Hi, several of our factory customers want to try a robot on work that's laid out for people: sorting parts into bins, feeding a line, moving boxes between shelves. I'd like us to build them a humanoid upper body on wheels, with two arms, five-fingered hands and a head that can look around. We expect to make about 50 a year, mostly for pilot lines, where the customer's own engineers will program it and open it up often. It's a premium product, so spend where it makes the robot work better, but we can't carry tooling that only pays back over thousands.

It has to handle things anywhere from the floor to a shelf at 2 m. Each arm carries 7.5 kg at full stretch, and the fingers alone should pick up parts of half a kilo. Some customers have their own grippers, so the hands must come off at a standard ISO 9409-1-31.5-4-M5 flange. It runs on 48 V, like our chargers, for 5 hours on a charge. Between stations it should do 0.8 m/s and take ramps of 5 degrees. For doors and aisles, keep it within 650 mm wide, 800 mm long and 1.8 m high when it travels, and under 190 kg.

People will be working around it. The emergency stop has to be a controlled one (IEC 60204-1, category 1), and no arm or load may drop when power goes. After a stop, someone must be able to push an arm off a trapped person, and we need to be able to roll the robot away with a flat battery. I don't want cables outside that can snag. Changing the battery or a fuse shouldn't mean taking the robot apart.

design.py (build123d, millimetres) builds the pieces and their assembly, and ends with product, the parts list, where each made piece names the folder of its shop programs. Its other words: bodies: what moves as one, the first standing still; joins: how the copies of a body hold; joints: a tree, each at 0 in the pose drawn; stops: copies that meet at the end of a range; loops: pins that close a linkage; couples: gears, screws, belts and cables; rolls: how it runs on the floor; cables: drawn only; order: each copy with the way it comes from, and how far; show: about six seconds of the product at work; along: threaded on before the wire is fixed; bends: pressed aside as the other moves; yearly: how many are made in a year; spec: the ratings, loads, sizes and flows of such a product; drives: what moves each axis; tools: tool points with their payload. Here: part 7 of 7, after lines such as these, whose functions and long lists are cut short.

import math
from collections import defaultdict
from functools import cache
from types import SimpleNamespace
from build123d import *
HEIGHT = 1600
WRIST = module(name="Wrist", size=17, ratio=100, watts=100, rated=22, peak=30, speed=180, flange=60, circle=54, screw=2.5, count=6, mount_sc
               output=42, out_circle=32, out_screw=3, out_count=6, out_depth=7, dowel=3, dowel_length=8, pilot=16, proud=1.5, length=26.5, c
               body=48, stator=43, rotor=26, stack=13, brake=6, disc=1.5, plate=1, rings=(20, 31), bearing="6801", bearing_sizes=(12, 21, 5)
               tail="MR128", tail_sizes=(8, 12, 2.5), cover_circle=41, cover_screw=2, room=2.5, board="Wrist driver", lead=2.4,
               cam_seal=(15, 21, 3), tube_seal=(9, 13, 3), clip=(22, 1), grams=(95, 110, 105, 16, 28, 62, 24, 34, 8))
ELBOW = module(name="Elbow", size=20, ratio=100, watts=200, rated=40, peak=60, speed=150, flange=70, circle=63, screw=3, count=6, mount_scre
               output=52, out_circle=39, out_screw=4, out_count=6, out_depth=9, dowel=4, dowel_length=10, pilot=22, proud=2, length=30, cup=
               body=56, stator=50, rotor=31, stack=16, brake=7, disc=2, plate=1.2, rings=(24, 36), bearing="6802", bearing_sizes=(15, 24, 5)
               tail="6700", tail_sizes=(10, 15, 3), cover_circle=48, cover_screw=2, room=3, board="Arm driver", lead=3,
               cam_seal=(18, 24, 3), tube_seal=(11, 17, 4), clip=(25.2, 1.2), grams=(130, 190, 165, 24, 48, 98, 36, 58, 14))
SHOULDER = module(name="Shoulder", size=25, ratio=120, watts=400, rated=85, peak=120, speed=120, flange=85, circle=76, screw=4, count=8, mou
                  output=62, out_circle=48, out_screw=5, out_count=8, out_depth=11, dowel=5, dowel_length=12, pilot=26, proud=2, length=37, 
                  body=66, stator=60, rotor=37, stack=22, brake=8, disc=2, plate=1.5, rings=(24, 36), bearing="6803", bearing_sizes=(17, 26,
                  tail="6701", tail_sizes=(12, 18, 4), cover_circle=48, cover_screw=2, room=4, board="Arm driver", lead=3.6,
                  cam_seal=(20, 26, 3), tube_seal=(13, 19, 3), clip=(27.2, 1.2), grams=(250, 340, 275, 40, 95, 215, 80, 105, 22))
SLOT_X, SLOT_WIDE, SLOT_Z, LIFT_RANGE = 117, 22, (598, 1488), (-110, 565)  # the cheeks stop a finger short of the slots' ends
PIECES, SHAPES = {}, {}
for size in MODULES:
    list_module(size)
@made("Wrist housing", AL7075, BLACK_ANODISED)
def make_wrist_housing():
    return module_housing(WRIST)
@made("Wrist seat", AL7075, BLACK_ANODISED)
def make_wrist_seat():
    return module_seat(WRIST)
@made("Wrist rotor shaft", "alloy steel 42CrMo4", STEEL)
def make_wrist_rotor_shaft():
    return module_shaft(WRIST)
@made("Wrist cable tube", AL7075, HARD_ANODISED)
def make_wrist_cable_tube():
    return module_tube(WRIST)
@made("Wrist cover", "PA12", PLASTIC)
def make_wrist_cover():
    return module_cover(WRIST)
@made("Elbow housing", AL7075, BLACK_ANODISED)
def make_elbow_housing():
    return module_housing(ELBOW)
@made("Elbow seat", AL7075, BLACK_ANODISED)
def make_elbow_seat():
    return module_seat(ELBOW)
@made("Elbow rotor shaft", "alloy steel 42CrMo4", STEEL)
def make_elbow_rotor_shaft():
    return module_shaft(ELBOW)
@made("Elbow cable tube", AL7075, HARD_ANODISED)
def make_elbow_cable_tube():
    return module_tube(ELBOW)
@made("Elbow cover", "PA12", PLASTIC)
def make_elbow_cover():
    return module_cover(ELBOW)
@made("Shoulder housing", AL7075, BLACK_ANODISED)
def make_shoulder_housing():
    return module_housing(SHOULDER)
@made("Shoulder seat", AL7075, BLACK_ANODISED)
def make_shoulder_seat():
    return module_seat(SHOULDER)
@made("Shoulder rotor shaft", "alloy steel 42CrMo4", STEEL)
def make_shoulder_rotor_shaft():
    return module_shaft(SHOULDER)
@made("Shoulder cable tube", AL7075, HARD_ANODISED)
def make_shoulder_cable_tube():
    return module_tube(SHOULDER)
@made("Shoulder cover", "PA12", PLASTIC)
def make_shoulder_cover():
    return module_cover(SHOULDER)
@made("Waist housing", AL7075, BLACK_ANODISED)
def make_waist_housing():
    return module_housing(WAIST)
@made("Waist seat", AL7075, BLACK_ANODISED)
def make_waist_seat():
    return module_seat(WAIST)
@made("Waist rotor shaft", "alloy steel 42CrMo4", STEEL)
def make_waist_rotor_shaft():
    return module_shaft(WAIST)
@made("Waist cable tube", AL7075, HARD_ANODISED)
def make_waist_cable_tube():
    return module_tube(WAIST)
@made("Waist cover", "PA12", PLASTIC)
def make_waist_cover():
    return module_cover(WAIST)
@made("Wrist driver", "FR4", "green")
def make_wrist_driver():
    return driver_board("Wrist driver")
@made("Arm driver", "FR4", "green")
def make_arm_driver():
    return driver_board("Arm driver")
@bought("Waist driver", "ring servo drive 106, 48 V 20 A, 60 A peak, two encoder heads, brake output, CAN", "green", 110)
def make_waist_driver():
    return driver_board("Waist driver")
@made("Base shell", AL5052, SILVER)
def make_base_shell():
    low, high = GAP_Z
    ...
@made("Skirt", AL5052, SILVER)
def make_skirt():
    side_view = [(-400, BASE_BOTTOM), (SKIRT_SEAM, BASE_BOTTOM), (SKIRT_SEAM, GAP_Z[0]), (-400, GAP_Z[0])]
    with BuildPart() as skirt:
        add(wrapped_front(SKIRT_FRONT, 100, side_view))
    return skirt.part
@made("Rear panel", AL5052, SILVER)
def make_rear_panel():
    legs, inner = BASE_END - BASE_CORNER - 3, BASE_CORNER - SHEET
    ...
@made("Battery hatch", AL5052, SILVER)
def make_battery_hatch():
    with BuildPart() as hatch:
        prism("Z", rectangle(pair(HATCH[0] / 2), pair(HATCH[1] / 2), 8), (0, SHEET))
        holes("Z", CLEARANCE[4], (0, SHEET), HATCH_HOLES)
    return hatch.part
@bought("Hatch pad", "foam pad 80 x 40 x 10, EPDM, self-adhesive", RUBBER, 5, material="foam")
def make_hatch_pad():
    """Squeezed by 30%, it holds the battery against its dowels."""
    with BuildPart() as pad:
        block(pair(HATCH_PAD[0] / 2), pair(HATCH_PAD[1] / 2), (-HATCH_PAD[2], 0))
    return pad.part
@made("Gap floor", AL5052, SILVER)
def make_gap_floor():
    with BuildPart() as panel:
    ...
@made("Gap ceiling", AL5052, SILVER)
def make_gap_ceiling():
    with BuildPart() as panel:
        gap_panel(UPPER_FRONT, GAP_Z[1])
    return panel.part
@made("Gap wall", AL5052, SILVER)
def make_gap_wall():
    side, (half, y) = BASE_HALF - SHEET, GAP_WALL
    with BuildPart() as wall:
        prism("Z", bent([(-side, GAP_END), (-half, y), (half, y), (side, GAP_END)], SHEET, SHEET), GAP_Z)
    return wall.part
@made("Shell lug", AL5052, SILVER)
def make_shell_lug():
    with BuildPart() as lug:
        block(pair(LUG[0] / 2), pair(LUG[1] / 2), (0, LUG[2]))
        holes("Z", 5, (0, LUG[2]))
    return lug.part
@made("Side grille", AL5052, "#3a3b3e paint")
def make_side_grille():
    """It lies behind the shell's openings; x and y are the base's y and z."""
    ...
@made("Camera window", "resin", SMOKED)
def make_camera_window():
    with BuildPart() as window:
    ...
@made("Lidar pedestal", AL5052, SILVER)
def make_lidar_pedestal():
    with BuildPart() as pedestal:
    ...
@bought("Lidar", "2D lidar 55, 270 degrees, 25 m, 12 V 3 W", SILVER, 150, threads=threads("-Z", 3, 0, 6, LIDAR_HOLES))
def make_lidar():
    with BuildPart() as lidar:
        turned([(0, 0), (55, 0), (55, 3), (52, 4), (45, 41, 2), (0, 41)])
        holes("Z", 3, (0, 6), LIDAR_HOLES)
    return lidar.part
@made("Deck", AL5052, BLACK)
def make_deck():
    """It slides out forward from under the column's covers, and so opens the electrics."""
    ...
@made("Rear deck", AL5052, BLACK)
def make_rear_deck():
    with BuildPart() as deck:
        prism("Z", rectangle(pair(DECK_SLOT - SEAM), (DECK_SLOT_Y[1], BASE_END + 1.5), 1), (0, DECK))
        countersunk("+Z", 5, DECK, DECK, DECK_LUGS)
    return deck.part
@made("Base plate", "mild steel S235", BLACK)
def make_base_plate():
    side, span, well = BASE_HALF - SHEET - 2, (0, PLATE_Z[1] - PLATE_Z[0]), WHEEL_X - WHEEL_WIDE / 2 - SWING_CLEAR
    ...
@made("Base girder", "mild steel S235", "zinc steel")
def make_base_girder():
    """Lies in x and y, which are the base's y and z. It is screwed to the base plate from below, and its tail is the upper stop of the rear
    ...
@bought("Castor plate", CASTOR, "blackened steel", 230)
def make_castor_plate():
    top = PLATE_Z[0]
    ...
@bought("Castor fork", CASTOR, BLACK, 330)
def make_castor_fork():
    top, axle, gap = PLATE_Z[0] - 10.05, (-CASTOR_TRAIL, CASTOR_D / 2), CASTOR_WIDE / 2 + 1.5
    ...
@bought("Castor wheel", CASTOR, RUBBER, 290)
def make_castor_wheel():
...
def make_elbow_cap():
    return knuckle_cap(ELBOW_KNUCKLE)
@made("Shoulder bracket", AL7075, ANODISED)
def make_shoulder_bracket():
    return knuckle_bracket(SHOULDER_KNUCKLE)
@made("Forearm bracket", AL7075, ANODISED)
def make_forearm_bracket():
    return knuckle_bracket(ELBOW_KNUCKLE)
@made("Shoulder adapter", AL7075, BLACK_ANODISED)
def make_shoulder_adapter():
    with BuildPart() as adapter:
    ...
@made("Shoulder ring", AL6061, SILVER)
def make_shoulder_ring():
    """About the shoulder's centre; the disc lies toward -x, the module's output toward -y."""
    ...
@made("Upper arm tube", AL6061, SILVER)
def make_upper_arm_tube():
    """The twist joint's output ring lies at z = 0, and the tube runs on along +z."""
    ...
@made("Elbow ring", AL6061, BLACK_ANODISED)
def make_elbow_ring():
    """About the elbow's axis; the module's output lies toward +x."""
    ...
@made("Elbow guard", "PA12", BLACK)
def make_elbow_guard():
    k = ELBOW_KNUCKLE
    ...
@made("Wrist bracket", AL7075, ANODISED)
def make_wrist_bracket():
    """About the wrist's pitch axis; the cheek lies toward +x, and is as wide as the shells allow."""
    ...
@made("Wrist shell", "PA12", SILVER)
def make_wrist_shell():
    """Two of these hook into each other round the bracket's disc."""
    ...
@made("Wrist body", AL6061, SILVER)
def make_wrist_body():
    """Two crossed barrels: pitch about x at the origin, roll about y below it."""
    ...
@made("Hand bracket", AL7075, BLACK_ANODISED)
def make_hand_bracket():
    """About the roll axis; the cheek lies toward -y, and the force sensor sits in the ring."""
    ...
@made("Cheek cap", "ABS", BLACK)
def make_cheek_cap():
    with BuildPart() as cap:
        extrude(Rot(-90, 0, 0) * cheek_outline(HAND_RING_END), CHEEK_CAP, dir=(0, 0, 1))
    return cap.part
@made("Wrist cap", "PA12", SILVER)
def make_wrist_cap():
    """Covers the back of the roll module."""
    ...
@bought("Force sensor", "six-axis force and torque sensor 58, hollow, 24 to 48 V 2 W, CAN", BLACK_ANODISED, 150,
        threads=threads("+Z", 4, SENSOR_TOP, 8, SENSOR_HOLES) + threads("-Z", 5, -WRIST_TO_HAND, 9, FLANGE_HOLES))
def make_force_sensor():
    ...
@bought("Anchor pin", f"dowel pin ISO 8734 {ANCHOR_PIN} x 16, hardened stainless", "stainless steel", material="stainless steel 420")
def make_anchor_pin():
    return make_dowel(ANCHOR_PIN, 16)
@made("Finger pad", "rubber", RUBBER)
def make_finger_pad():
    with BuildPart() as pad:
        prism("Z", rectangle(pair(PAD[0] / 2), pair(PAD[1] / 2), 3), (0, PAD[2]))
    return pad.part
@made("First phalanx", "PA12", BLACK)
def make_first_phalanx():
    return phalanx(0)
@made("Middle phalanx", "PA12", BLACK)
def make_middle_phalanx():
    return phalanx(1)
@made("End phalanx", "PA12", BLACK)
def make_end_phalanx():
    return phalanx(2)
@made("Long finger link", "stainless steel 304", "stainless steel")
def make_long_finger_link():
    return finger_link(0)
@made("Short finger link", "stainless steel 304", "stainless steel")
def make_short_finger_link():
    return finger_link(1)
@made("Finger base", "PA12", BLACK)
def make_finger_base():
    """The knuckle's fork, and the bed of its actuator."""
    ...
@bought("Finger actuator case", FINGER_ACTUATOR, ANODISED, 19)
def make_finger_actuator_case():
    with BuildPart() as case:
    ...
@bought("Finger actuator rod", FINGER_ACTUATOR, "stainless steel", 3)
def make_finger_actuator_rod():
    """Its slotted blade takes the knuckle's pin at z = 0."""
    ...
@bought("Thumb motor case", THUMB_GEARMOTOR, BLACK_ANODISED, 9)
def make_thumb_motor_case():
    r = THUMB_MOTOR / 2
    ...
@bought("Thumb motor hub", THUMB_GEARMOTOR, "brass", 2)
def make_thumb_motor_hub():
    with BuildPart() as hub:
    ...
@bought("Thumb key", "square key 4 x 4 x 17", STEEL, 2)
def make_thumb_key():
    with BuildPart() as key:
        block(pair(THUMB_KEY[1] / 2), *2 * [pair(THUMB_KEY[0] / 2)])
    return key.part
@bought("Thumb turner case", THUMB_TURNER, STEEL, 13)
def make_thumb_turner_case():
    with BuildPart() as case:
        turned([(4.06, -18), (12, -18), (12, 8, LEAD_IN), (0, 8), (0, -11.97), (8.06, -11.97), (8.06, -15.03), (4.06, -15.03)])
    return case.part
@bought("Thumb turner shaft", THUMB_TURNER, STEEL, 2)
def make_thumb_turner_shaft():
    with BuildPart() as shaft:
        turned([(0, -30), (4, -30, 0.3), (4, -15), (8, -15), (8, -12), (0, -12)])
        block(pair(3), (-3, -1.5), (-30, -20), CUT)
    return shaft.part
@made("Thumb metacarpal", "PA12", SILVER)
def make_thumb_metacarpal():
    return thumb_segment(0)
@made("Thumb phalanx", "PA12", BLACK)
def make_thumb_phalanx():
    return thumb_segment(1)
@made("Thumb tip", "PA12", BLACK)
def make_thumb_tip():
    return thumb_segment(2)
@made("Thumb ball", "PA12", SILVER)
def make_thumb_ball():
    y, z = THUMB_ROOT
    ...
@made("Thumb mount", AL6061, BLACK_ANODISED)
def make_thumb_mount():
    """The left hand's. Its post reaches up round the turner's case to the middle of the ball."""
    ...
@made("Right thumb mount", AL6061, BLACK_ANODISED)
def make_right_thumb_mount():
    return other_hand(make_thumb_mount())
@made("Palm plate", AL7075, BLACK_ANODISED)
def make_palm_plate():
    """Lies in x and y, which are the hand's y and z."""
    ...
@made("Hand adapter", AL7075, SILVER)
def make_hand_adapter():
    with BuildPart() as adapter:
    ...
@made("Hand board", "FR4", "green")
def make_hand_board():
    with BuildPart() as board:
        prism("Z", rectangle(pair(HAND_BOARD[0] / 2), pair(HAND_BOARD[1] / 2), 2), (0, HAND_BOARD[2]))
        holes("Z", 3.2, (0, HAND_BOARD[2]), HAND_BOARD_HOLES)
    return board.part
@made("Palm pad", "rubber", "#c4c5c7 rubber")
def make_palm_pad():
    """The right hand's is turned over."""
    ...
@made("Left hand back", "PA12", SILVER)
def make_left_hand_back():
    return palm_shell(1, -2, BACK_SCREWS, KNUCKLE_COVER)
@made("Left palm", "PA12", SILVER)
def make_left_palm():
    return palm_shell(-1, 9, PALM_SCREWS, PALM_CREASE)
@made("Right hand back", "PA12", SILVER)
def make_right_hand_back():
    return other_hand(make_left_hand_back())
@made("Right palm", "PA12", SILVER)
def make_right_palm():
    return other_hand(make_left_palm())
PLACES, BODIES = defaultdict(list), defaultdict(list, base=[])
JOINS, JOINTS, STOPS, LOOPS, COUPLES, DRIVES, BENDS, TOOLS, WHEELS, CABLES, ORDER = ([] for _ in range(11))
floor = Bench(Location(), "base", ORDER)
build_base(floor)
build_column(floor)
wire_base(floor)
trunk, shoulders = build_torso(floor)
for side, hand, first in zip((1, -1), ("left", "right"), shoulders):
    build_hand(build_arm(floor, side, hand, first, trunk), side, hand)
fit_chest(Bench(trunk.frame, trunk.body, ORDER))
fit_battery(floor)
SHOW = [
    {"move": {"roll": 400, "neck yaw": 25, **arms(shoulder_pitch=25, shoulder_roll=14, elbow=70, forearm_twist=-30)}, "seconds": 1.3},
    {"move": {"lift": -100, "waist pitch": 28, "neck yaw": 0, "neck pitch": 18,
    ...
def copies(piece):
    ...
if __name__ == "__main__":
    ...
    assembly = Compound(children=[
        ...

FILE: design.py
        *copies("Cap screw M6x12"),  # Cap screw M6x12
        *copies("Spacer M6x95"),  # Spacer M6x95
        *copies("Spacer M6x257"),  # Spacer M6x257
        *copies("Base shell"),  # Base shell
        *copies("Rear panel"),  # Rear panel
        *copies("Skirt"),  # Skirt
        *copies("Gap floor"),  # Gap floor
        *copies("Gap wall"),  # Gap wall
        *copies("Gap ceiling"),  # Gap ceiling
        *copies("Shell lug"),  # Shell lug
        *copies("Clinch nut"),  # Clinch nut
        *copies("Side grille"),  # Side grille
        *copies("Camera window"),  # Camera window
        *copies("Lidar pedestal"),  # Lidar pedestal
        *copies("Lidar"),  # Lidar
        *copies("Button screw M3x10"),  # Button screw M3x10
        *copies("Isolator"),  # Isolator
        *copies("Panel nut"),  # Panel nut
        *copies("Start button"),  # Start button
        *copies("Charge socket"),  # Charge socket
        *copies("Ultrasound sensor"),  # Ultrasound sensor
        *copies("Cap screw M5x14"),  # Cap screw M5x14
        *copies("Electrics tray"),  # Electrics tray
        *copies("Grommet 10x4"),  # Grommet 10x4
        *copies("Base computer"),  # Base computer
        *copies("Servo drive"),  # Servo drive
        *copies("Converter 24 V"),  # Converter 24 V
        *copies("Converter 12 V"),  # Converter 12 V
        *copies("Release supply"),  # Release supply
        *copies("Safety relay"),  # Safety relay
        *copies("Contactor"),  # Contactor
        *copies("Fuse block"),  # Fuse block
        *copies("Precharge relay"),  # Precharge relay
        *copies("Precharge resistor"),  # Precharge resistor
        *copies("Inertial unit"),  # Inertial unit
        *copies("Brake resistor"),  # Brake resistor
        *copies("Cap screw M4x8"),  # Cap screw M4x8
        *copies("Depth camera"),  # Depth camera
        *copies("Button screw M3x8"),  # Button screw M3x8
        *copies("Lift drive plate"),  # Lift drive plate
        *copies("Buffer"),  # Buffer
        *copies("Fixed support case"),  # Fixed support case
        *copies("Fixed support ring"),  # Fixed support ring
        *copies("Cap screw M5x25"),  # Cap screw M5x25
        *copies("Ball screw"),  # Ball screw
        *copies("Ball nut"),  # Ball nut
        *copies("Lock nut"),  # Lock nut
        *copies("Nut block"),  # Nut block
        *copies("Cap screw M6x20"),  # Cap screw M6x20
        *copies("Lift motor case"),  # Lift motor case
        *copies("Lift motor rotor"),  # Lift motor rotor
        *copies("Motor nut"),  # Motor nut
        *copies("Cap screw M6x25"),  # Cap screw M6x25
        *copies("Key 4x4x16"),  # Key 4x4x16
        *copies("Screw pulley"),  # Screw pulley
        *copies("Set screw M4x5"),  # Set screw M4x5
        *copies("Key 6x6x16"),  # Key 6x6x16
        *copies("Motor pulley"),  # Motor pulley
        *copies("Belt"),  # Belt
        *copies("Left mast"),  # Left mast
        *copies("Cap screw M6x16"),  # Cap screw M6x16
        *copies("Rail"),  # Rail
        *copies("Cap screw M5x20"),  # Cap screw M5x20
        *copies("Runner block"),  # Runner block
        *copies("Right mast"),  # Right mast
        *copies("Limit switch"),  # Limit switch
        *copies("Cap screw M3x20"),  # Cap screw M3x20
        *copies("Column top plate"),  # Column top plate
        *copies("Floating support case"),  # Floating support case
        *copies("Floating support ring"),  # Floating support ring
        *copies("Cap screw M5x18"),  # Cap screw M5x18
        *copies("Cap screw M10x30"),  # Cap screw M10x30
        *copies("Screw brake case"),  # Screw brake case
        *copies("Screw brake disc"),  # Screw brake disc
        *copies("Cap screw M4x12"),  # Cap screw M4x12
        *copies("Carriage"),  # Carriage
        *copies("Cap screw M5x16"),  # Cap screw M5x16
        *copies("Pin 8x24"),  # Pin 8x24
        *copies("Drive yoke"),  # Drive yoke
        *copies("Cap screw M8x30"),  # Cap screw M8x30
        *copies("Idle yoke"),  # Idle yoke
        *copies("Moving chain anchor"),  # Moving chain anchor
        *copies("Button screw M4x10"),  # Button screw M4x10
        *copies("Fixed chain anchor"),  # Fixed chain anchor
        *copies("Cross bar"),  # Cross bar
        *copies("Cap screw M6x22"),  # Cap screw M6x22
        *copies("Button screw M10x30"),  # Button screw M10x30
        *copies("Swing arm"),  # Swing arm
        *copies("Pivot bush"),  # Pivot bush
        *copies("Castor pad"),  # Castor pad
        *copies("Countersunk screw M8x20"),  # Countersunk screw M8x20
        *copies("Wheel motor case"),  # Wheel motor case
        *copies("Wheel motor shaft"),  # Wheel motor shaft
        *copies("Wheel brake lever"),  # Wheel brake lever
        *copies("Key 5x5x16"),  # Key 5x5x16
        *copies("Wheel hub"),  # Wheel hub
        *copies("Tyre"),  # Tyre
        *copies("Hub washer"),  # Hub washer
        *copies("Cap screw M5x12"),  # Cap screw M5x12
        *copies("Pivot screw"),  # Pivot screw
        *copies("Column front cover"),  # Column front cover
        *copies("Left foot corner"),  # Left foot corner
        *copies("Slot brush"),  # Slot brush
        *copies("Right foot corner"),  # Right foot corner
        *copies("Cap screw M4x20"),  # Cap screw M4x20
        *copies("Deck"),  # Deck
        *copies("Button screw M6x12"),  # Button screw M6x12
        *copies("Rear deck"),  # Rear deck
        *copies("Countersunk screw M5x10"),  # Countersunk screw M5x10
        *copies("Spacer M5x130"),  # Spacer M5x130
        *copies("Column rear cover"),  # Column rear cover
        *copies("Stop button"),  # Stop button
        *copies("Release button"),  # Release button
        *copies("Release selector"),  # Release selector
        *copies("Button screw M5x10"),  # Button screw M5x10
        *copies("Button screw M5x12"),  # Button screw M5x12
        *copies("Column cap"),  # Column cap
        *copies("Aerial"),  # Aerial
        *copies("Cap screw M4x14"),  # Cap screw M4x14
        *copies("Waist bridge"),  # Waist bridge
        *copies("Tapping screw 3.9x19"),  # Tapping screw 3.9x19
        *copies("Front frame plate"),  # Front frame plate
        *copies("Waist drive ring"),  # Waist drive ring
        *copies("Waist idle ring"),  # Waist idle ring
        *copies("Shoulder block"),  # Shoulder block
        *copies("Back frame plate"),  # Back frame plate
        *copies("Waist drum"),  # Waist drum
        *copies("Button screw M4x12"),  # Button screw M4x12
        *copies("Waist housing"),  # Waist housing
        *copies("Waist stator"),  # Waist stator
        *copies("Waist wave washer"),  # Waist wave washer
        *copies("Waist rotor shaft"),  # Waist rotor shaft
        *copies("Waist rotor"),  # Waist rotor
        *copies("Waist brake hub"),  # Waist brake hub
        *copies("Bearing 6805 outer ring"),  # Bearing 6805 outer ring
        *copies("Bearing 6805 inner ring"),  # Bearing 6805 inner ring
        *copies("Waist seat"),  # Waist seat
        *copies("Waist shim"),  # Waist shim
        *copies("Waist retaining ring"),  # Waist retaining ring
        *copies("Shaft seal 28x37x4"),  # Shaft seal 28x37x4
        *copies("Waist brake magnet"),  # Waist brake magnet
        *copies("Waist brake disc"),  # Waist brake disc
        *copies("Waist wave generator"),  # Waist wave generator
        *copies("Shaft seal 18x26x4"),  # Shaft seal 18x26x4
        *copies("Waist bearing ring"),  # Waist bearing ring
        *copies("Waist circular spline"),  # Waist circular spline
        *copies("Waist lip seal"),  # Waist lip seal
        *copies("Waist output ring"),  # Waist output ring
        *copies("Waist flexspline"),  # Waist flexspline
        *copies("Cap screw M6x55"),  # Cap screw M6x55
        *copies("Waist cable tube"),  # Waist cable tube
        *copies("Waist motor encoder ring"),  # Waist motor encoder ring
        *copies("Waist output encoder ring"),  # Waist output encoder ring
        *copies("Waist driver"),  # Waist driver
        *copies("Waist cover"),  # Waist cover
        *copies("Bearing 6703 outer ring"),  # Bearing 6703 outer ring
        *copies("Bearing 6703 inner ring"),  # Bearing 6703 inner ring
        *copies("Cap screw M3x8"),  # Cap screw M3x8
        *copies("Cap screw M6x70"),  # Cap screw M6x70
        *copies("Bearing 6910 outer ring"),  # Bearing 6910 outer ring
        *copies("Bearing 6910 inner ring"),  # Bearing 6910 inner ring
        *copies("Shoulder housing"),  # Shoulder housing
        *copies("Shoulder stator"),  # Shoulder stator
        *copies("Shoulder wave washer"),  # Shoulder wave washer
        *copies("Shoulder rotor shaft"),  # Shoulder rotor shaft
        *copies("Shoulder rotor"),  # Shoulder rotor
        *copies("Shoulder brake hub"),  # Shoulder brake hub
        *copies("Bearing 6803 outer ring"),  # Bearing 6803 outer ring
        *copies("Bearing 6803 inner ring"),  # Bearing 6803 inner ring
        *copies("Shoulder seat"),  # Shoulder seat
        *copies("Shoulder shim"),  # Shoulder shim
        *copies("Shoulder retaining ring"),  # Shoulder retaining ring
        *copies("Shaft seal 20x26x3"),  # Shaft seal 20x26x3
        *copies("Shoulder brake magnet"),  # Shoulder brake magnet
        *copies("Shoulder brake disc"),  # Shoulder brake disc
        *copies("Shoulder wave generator"),  # Shoulder wave generator
        *copies("Shaft seal 13x19x3"),  # Shaft seal 13x19x3
        *copies("Shoulder bearing ring"),  # Shoulder bearing ring
        *copies("Shoulder circular spline"),  # Shoulder circular spline
        *copies("Shoulder lip seal"),  # Shoulder lip seal
        *copies("Shoulder output ring"),  # Shoulder output ring
        *copies("Shoulder flexspline"),  # Shoulder flexspline
        *copies("Cap screw M4x35"),  # Cap screw M4x35
        *copies("Shoulder cable tube"),  # Shoulder cable tube
        *copies("Pin 5x12"),  # Pin 5x12
        *copies("Shoulder motor encoder ring"),  # Shoulder motor encoder ring
        *copies("Shoulder output encoder ring"),  # Shoulder output encoder ring
        *copies("Arm driver"),  # Arm driver
        *copies("Shoulder cover"),  # Shoulder cover
        *copies("Bearing 6701 outer ring"),  # Bearing 6701 outer ring
        *copies("Bearing 6701 inner ring"),  # Bearing 6701 inner ring
        *copies("Cap screw M2x6"),  # Cap screw M2x6
        *copies("Cap screw M4x50"),  # Cap screw M4x50
        *copies("Perception computer"),  # Perception computer
        *copies("Chest bracket"),  # Chest bracket
        *copies("Button screw M4x8"),  # Button screw M4x8
        *copies("Spacer M3x12"),  # Spacer M3x12
        *copies("Power board"),  # Power board
        *copies("Button screw M3x5"),  # Button screw M3x5
        *copies("Speaker"),  # Speaker
        *copies("Fan"),  # Fan
        *copies("Neck plate"),  # Neck plate
        *copies("Neck servo case"),  # Neck servo case
        *copies("Neck servo output"),  # Neck servo output
        *copies("Cap screw M3x12"),  # Cap screw M3x12
        *copies("Cap screw M2.5x12"),  # Cap screw M2.5x12
        *copies("Left side panel"),  # Left side panel
        *copies("Left flank"),  # Left flank
        *copies("Right side panel"),  # Right side panel
        *copies("Right flank"),  # Right flank
        *copies("Back shell"),  # Back shell
        *copies("Cap screw M4x10"),  # Cap screw M4x10
        *copies("Top shell"),  # Top shell
        *copies("Neck bracket"),  # Neck bracket
        *copies("Grommet 13x3"),  # Grommet 13x3
        *copies("Head frame"),  # Head frame
        *copies("Neck collar"),  # Neck collar
        *copies("Head shell"),  # Head shell
        *copies("Camera carrier"),  # Camera carrier
        *copies("Head hub"),  # Head hub
        *copies("Button screw M3x6"),  # Button screw M3x6
        *copies("Brow camera"),  # Brow camera
        *copies("Cap screw M2x8"),  # Cap screw M2x8
        *copies("Button screw M4x6"),  # Button screw M4x6
        *copies("Face rim"),  # Face rim
        *copies("Chin light"),  # Chin light
        *copies("Left temple light"),  # Left temple light
        *copies("Right temple light"),  # Right temple light
        *copies("Visor"),  # Visor
        *copies("Tapping screw 2.9x13"),  # Tapping screw 2.9x13
        *copies("Ear disc"),  # Ear disc
        *copies("Microphone"),  # Microphone
        *copies("Waist pilot"),  # Waist pilot
        *copies("Countersunk screw M8x30"),  # Countersunk screw M8x30
        *copies("Waist axle"),  # Waist axle
        *copies("Countersunk screw M5x14"),  # Countersunk screw M5x14
        *copies("Left waist cheek"),  # Left waist cheek
        *copies("Right waist cheek"),  # Right waist cheek
        *copies("Shoulder adapter"),  # Shoulder adapter
        *copies("Countersunk screw M5x16"),  # Countersunk screw M5x16
        *copies("Shoulder ring"),  # Shoulder ring
        *copies("Cap screw M5x10"),  # Cap screw M5x10
        *copies("Shoulder bracket"),  # Shoulder bracket
        *copies("Countersunk screw M5x25"),  # Countersunk screw M5x25
        *copies("Elbow housing"),  # Elbow housing
        *copies("Elbow stator"),  # Elbow stator
        *copies("Elbow wave washer"),  # Elbow wave washer
        *copies("Elbow rotor shaft"),  # Elbow rotor shaft
        *copies("Elbow rotor"),  # Elbow rotor
        *copies("Elbow brake hub"),  # Elbow brake hub
        *copies("Bearing 6802 outer ring"),  # Bearing 6802 outer ring
        *copies("Bearing 6802 inner ring"),  # Bearing 6802 inner ring
        *copies("Elbow seat"),  # Elbow seat
        *copies("Elbow shim"),  # Elbow shim
        *copies("Elbow retaining ring"),  # Elbow retaining ring
        *copies("Shaft seal 18x24x3"),  # Shaft seal 18x24x3
        *copies("Elbow brake magnet"),  # Elbow brake magnet
        *copies("Elbow brake disc"),  # Elbow brake disc
        *copies("Elbow wave generator"),  # Elbow wave generator
        *copies("Shaft seal 11x17x4"),  # Shaft seal 11x17x4
        *copies("Elbow bearing ring"),  # Elbow bearing ring
        *copies("Elbow circular spline"),  # Elbow circular spline
        *copies("Elbow lip seal"),  # Elbow lip seal
        *copies("Elbow output ring"),  # Elbow output ring
        *copies("Elbow flexspline"),  # Elbow flexspline
        *copies("Cap screw M3x30"),  # Cap screw M3x30
        *copies("Elbow cable tube"),  # Elbow cable tube
        *copies("Pin 4x10"),  # Pin 4x10
        *copies("Elbow motor encoder ring"),  # Elbow motor encoder ring
        *copies("Elbow output encoder ring"),  # Elbow output encoder ring
        *copies("Elbow cover"),  # Elbow cover
        *copies("Bearing 6700 outer ring"),  # Bearing 6700 outer ring
        *copies("Bearing 6700 inner ring"),  # Bearing 6700 inner ring
        *copies("Cap screw M3x40"),  # Cap screw M3x40
        *copies("Front shoulder shell"),  # Front shoulder shell
        *copies("Shoulder cap"),  # Shoulder cap
        *copies("Rear shoulder shell"),  # Rear shoulder shell
        *copies("Tapping screw 2.2x13"),  # Tapping screw 2.2x13
        *copies("Upper arm tube"),  # Upper arm tube
        *copies("Countersunk screw M4x16"),  # Countersunk screw M4x16
        *copies("Elbow ring"),  # Elbow ring
        *copies("Countersunk screw M3x12"),  # Countersunk screw M3x12
        *copies("Elbow guard"),  # Elbow guard
        *copies("Forearm bracket"),  # Forearm bracket
        *copies("Countersunk screw M4x20"),  # Countersunk screw M4x20
        *copies("Wrist housing"),  # Wrist housing
        *copies("Wrist stator"),  # Wrist stator
        *copies("Wrist wave washer"),  # Wrist wave washer
        *copies("Wrist rotor shaft"),  # Wrist rotor shaft
        *copies("Wrist rotor"),  # Wrist rotor
        *copies("Wrist brake hub"),  # Wrist brake hub
        *copies("Bearing 6801 outer ring"),  # Bearing 6801 outer ring
        *copies("Bearing 6801 inner ring"),  # Bearing 6801 inner ring
        *copies("Wrist seat"),  # Wrist seat
        *copies("Wrist shim"),  # Wrist shim
        *copies("Wrist retaining ring"),  # Wrist retaining ring
        *copies("Shaft seal 15x21x3"),  # Shaft seal 15x21x3
        *copies("Wrist brake magnet"),  # Wrist brake magnet
        *copies("Wrist brake disc"),  # Wrist brake disc
        *copies("Wrist wave generator"),  # Wrist wave generator
        *copies("Shaft seal 9x13x3"),  # Shaft seal 9x13x3
        *copies("Wrist bearing ring"),  # Wrist bearing ring
        *copies("Wrist circular spline"),  # Wrist circular spline
        *copies("Wrist lip seal"),  # Wrist lip seal
        *copies("Wrist output ring"),  # Wrist output ring
        *copies("Wrist flexspline"),  # Wrist flexspline
        *copies("Cap screw M2.5x25"),  # Cap screw M2.5x25
        *copies("Wrist cable tube"),  # Wrist cable tube
        *copies("Pin 3x8"),  # Pin 3x8
        *copies("Wrist motor encoder ring"),  # Wrist motor encoder ring
        *copies("Wrist output encoder ring"),  # Wrist output encoder ring
        *copies("Wrist driver"),  # Wrist driver
        *copies("Wrist cover"),  # Wrist cover
        *copies("Bearing MR128 outer ring"),  # Bearing MR128 outer ring
        *copies("Bearing MR128 inner ring"),  # Bearing MR128 inner ring
        *copies("Cap screw M2.5x35"),  # Cap screw M2.5x35
        *copies("Left forearm shell"),  # Left forearm shell
        *copies("Elbow cap"),  # Elbow cap
        *copies("Right forearm shell"),  # Right forearm shell
        *copies("Wrist bracket"),  # Wrist bracket
        *copies("Wrist body"),  # Wrist body
        *copies("Wrist cap"),  # Wrist cap
        *copies("Countersunk screw M3x16"),  # Countersunk screw M3x16
        *copies("Wrist shell"),  # Wrist shell
        *copies("Hand bracket"),  # Hand bracket
        *copies("Force sensor"),  # Force sensor
        *copies("Countersunk screw M4x12"),  # Countersunk screw M4x12
        *copies("Cheek cap"),  # Cheek cap
        *copies("Hand adapter"),  # Hand adapter
        *copies("Pin 5x20"),  # Pin 5x20
        *copies("Palm plate"),  # Palm plate
        *copies("Grommet 16x4"),  # Grommet 16x4
        *copies("Thumb mount"),  # Thumb mount
        *copies("Cap screw M2.5x8"),  # Cap screw M2.5x8
        *copies("End phalanx"),  # End phalanx
        *copies("Finger pad"),  # Finger pad
        *copies("Short finger link"),  # Short finger link
        *copies("Knurled pin 2x8"),  # Knurled pin 2x8
        *copies("Middle phalanx"),  # Middle phalanx
        *copies("Knurled pin 2x16"),  # Knurled pin 2x16
        *copies("Long finger link"),  # Long finger link
        *copies("First phalanx"),  # First phalanx
        *copies("Anchor pin"),  # Anchor pin
        *copies("Finger actuator case"),  # Finger actuator case
        *copies("Finger actuator rod"),  # Finger actuator rod
        *copies("Finger base"),  # Finger base
        *copies("Tapping screw 2.2x9.5"),  # Tapping screw 2.2x9.5
        *copies("Thumb ball"),  # Thumb ball
        *copies("Thumb turner case"),  # Thumb turner case
        *copies("Thumb turner shaft"),  # Thumb turner shaft
        *copies("Thumb motor case"),  # Thumb motor case
        *copies("Thumb motor hub"),  # Thumb motor hub
        *copies("Thumb key"),  # Thumb key
        *copies("Thumb metacarpal"),  # Thumb metacarpal
        *copies("Thumb phalanx"),  # Thumb phalanx
        *copies("Thumb tip"),  # Thumb tip
        *copies("Set screw M3x4"),  # Set screw M3x4
        *copies("Spacer M3x6"),  # Spacer M3x6
        *copies("Hand board"),  # Hand board
        *copies("Button screw M3x12"),  # Button screw M3x12
        *copies("Left hand back"),  # Left hand back
        *copies("Left palm"),  # Left palm
        *copies("Palm pad"),  # Palm pad
        *copies("Right thumb mount"),  # Right thumb mount
        *copies("Right hand back"),  # Right hand back
        *copies("Right palm"),  # Right palm
        *copies("Chest shell"),  # Chest shell
        *copies("Chest insert"),  # Chest insert
        *copies("Battery"),  # Battery
        *copies("Battery hatch"),  # Battery hatch
        *copies("Hatch pad"),  # Hatch pad
    ])

product = {
    "name": "Wheeled dual-arm humanoid",
    "yearly": 50,
    "pieces": {name: entry for name, entry in PIECES.items() if name in PLACES},
    "bodies": dict(BODIES),
    "joins": JOINS,
    "joints": JOINTS,
    "stops": STOPS,
    "loops": LOOPS,
    "couples": COUPLES,
    "drives": DRIVES,
    "bends": BENDS,
    "tools": TOOLS,
    # Load envelope: from the joints' angles and the wrists' force sensors the controller keeps the waist under 265 N m and the centre of mass at least 105 behind
    #   the front castors; it stops any move, the lift's too, that would leave it. That allows 2 x 7.5 kg on level arms up to 35 degrees of waist pitch, and
    #   2 x 4 kg at 90. At its edge 185 N m hold the tail down: the robot stands on a slope of 7 degrees, or with 180 N more on its hands. There it drives at
    #   0.3 m/s at most, too slowly for even a dead stop to tip it; 1 m/s is for the lift at 0 or lower, with the arms close to the body
    # Reversing with the lift raised, it would rear at 2.3 m/s2; locked drive wheels slide at 1.8 (friction 0.7), and a stop ramps at 0.8
    "rolls": {"along": [0, -1, 0], "wheels": WHEELS},
    # Drive rail: battery, 48 V (54.6 V when full), 100 A fuse, drawer socket, 25 mm2, two contactors in series, fuse block. The second contactor closes a
    #   second after the first, when the precharge relay and its resistor have charged the drives; that relay then opens. Fuses of 30 A and 4 mm2 feed the
    #   drives of the left wheel, lift and right wheel (motor, brake and encoder share one hybrid cable), which hang on the base computer's bus. Their brake
    #   outputs are fed by the logic rail's 24 V; the lift's drive works the screw brake on its second one, and reads both limit switches. The brake resistor
    #   hangs on the right wheel's drive.
    # Trunk: through the drag chain, the idle yoke and the hollow axle run 48 V (70 A fuse) and its return in 16 mm2 to the power board's studs, 24 V to
    #   its logic socket, and Ethernet from computer to computer.
    # Power board: one plug brings the perception computer its 24 V and takes its three CAN FD buses. Each outlet has a fuse and a bus socket: waist driver
    #   25 A and neck servos 3 A on bus 2; for the right arm on bus 1 and the left on bus 3, shoulder pitch 10 A and the chain of the other joints 15 A.
    #   The controller keeps each feed under its fuse, which leaves an arm 1200 W for the 773 W that its joints give at rated torque and full speed.
    #   Each bus is closed by two resistors of 120 ohms (ISO 11898-2): an arm's at the shoulder's socket and on the hand board, bus 2 at both its sockets.
    # Arm chain: each driver runs its motor and brake, reads its two encoder rings, and passes 48 V and the bus on from its inlet to its outlet, with
    #   three contacts a pole and a core for each: AWG 20 as far as the elbow, then AWG 24 behind the wrist drivers' fuses of 8 A.
    # Hand board: behind a fuse of 3 A it makes 24 V, 0.15 A for the force sensor, which has a socket of its own with the bus, and two rails of 8 V, 5 A:
    #   one for the chain of thumb motors (3.2 A) and one finger, one for the other three fingers (1.5 A each, on a socket of its own).
    # Logic rail: battery, 48 V, 10 A fuse, through the key switch, to the 24 V converter, which gives 200 of its 300 W. It feeds the base computer, the
    #   safety relay with the coils, the three drives (logic and limit switches 12 W; brakes of wheels 16 W, lift motor 12 W and screw 12 W), the 12 V
    #   converter (2.5 A: lidar, ultrasound sensors and inertial unit, by way of the base computer's ports) and the perception computer (3 A), whose
    #   ports feed the chest and face cameras, the loudspeaker, both fans and the head hub, which has the brow camera, microphones and lights.
    # Stop: the button opens the safety relay. Its first outputs make every drive ramp down (1.25 s from 1 m/s); after 1.5 s its delayed outputs drop both
    #   contactors, the precharge relay and the drives' torque, and all brakes close (IEC 60204-1, category 1). The start button resets it.
    # Release: while the release button is held, the contactors stay open, and the release supply, fed by the key switch, puts 48 V straight on the fuse
    #   block: 150 W for the arms' 14 brakes (56 W) and all the boards (20 W), and too little to run the motors. The selector says whose brakes let go: the
    #   arms', the waist's, the lift's two or the wheels'. Their drivers short the windings, so that the axis can be pushed away and sinks slowly.
    #   With a flat battery the charger feeds the release, and a latching lever on each wheel's brake lets the robot be rolled.
    "cables": CABLES,
    "order": ORDER,
    "show": SHOW,
    "spec": {"grams": 170000, "size": [581, 710, HEIGHT], "volts": 48, "run_hours": 5,
             "work": [{"drive": "lift", "by": "motor", "out": "lift", "travel": LIFT_RANGE[1] - LIFT_RANGE[0], "newtons": 150, "rated": 1500}],
             "loads": [{"joint": f"{hand} {name}", "newton_metres": m.rated} for hand in ("left", "right") for name, m in (("shoulder pitch", SHOULDER), ("elbow", ELBOW), ("wrist pitch", WRIST))]},
}
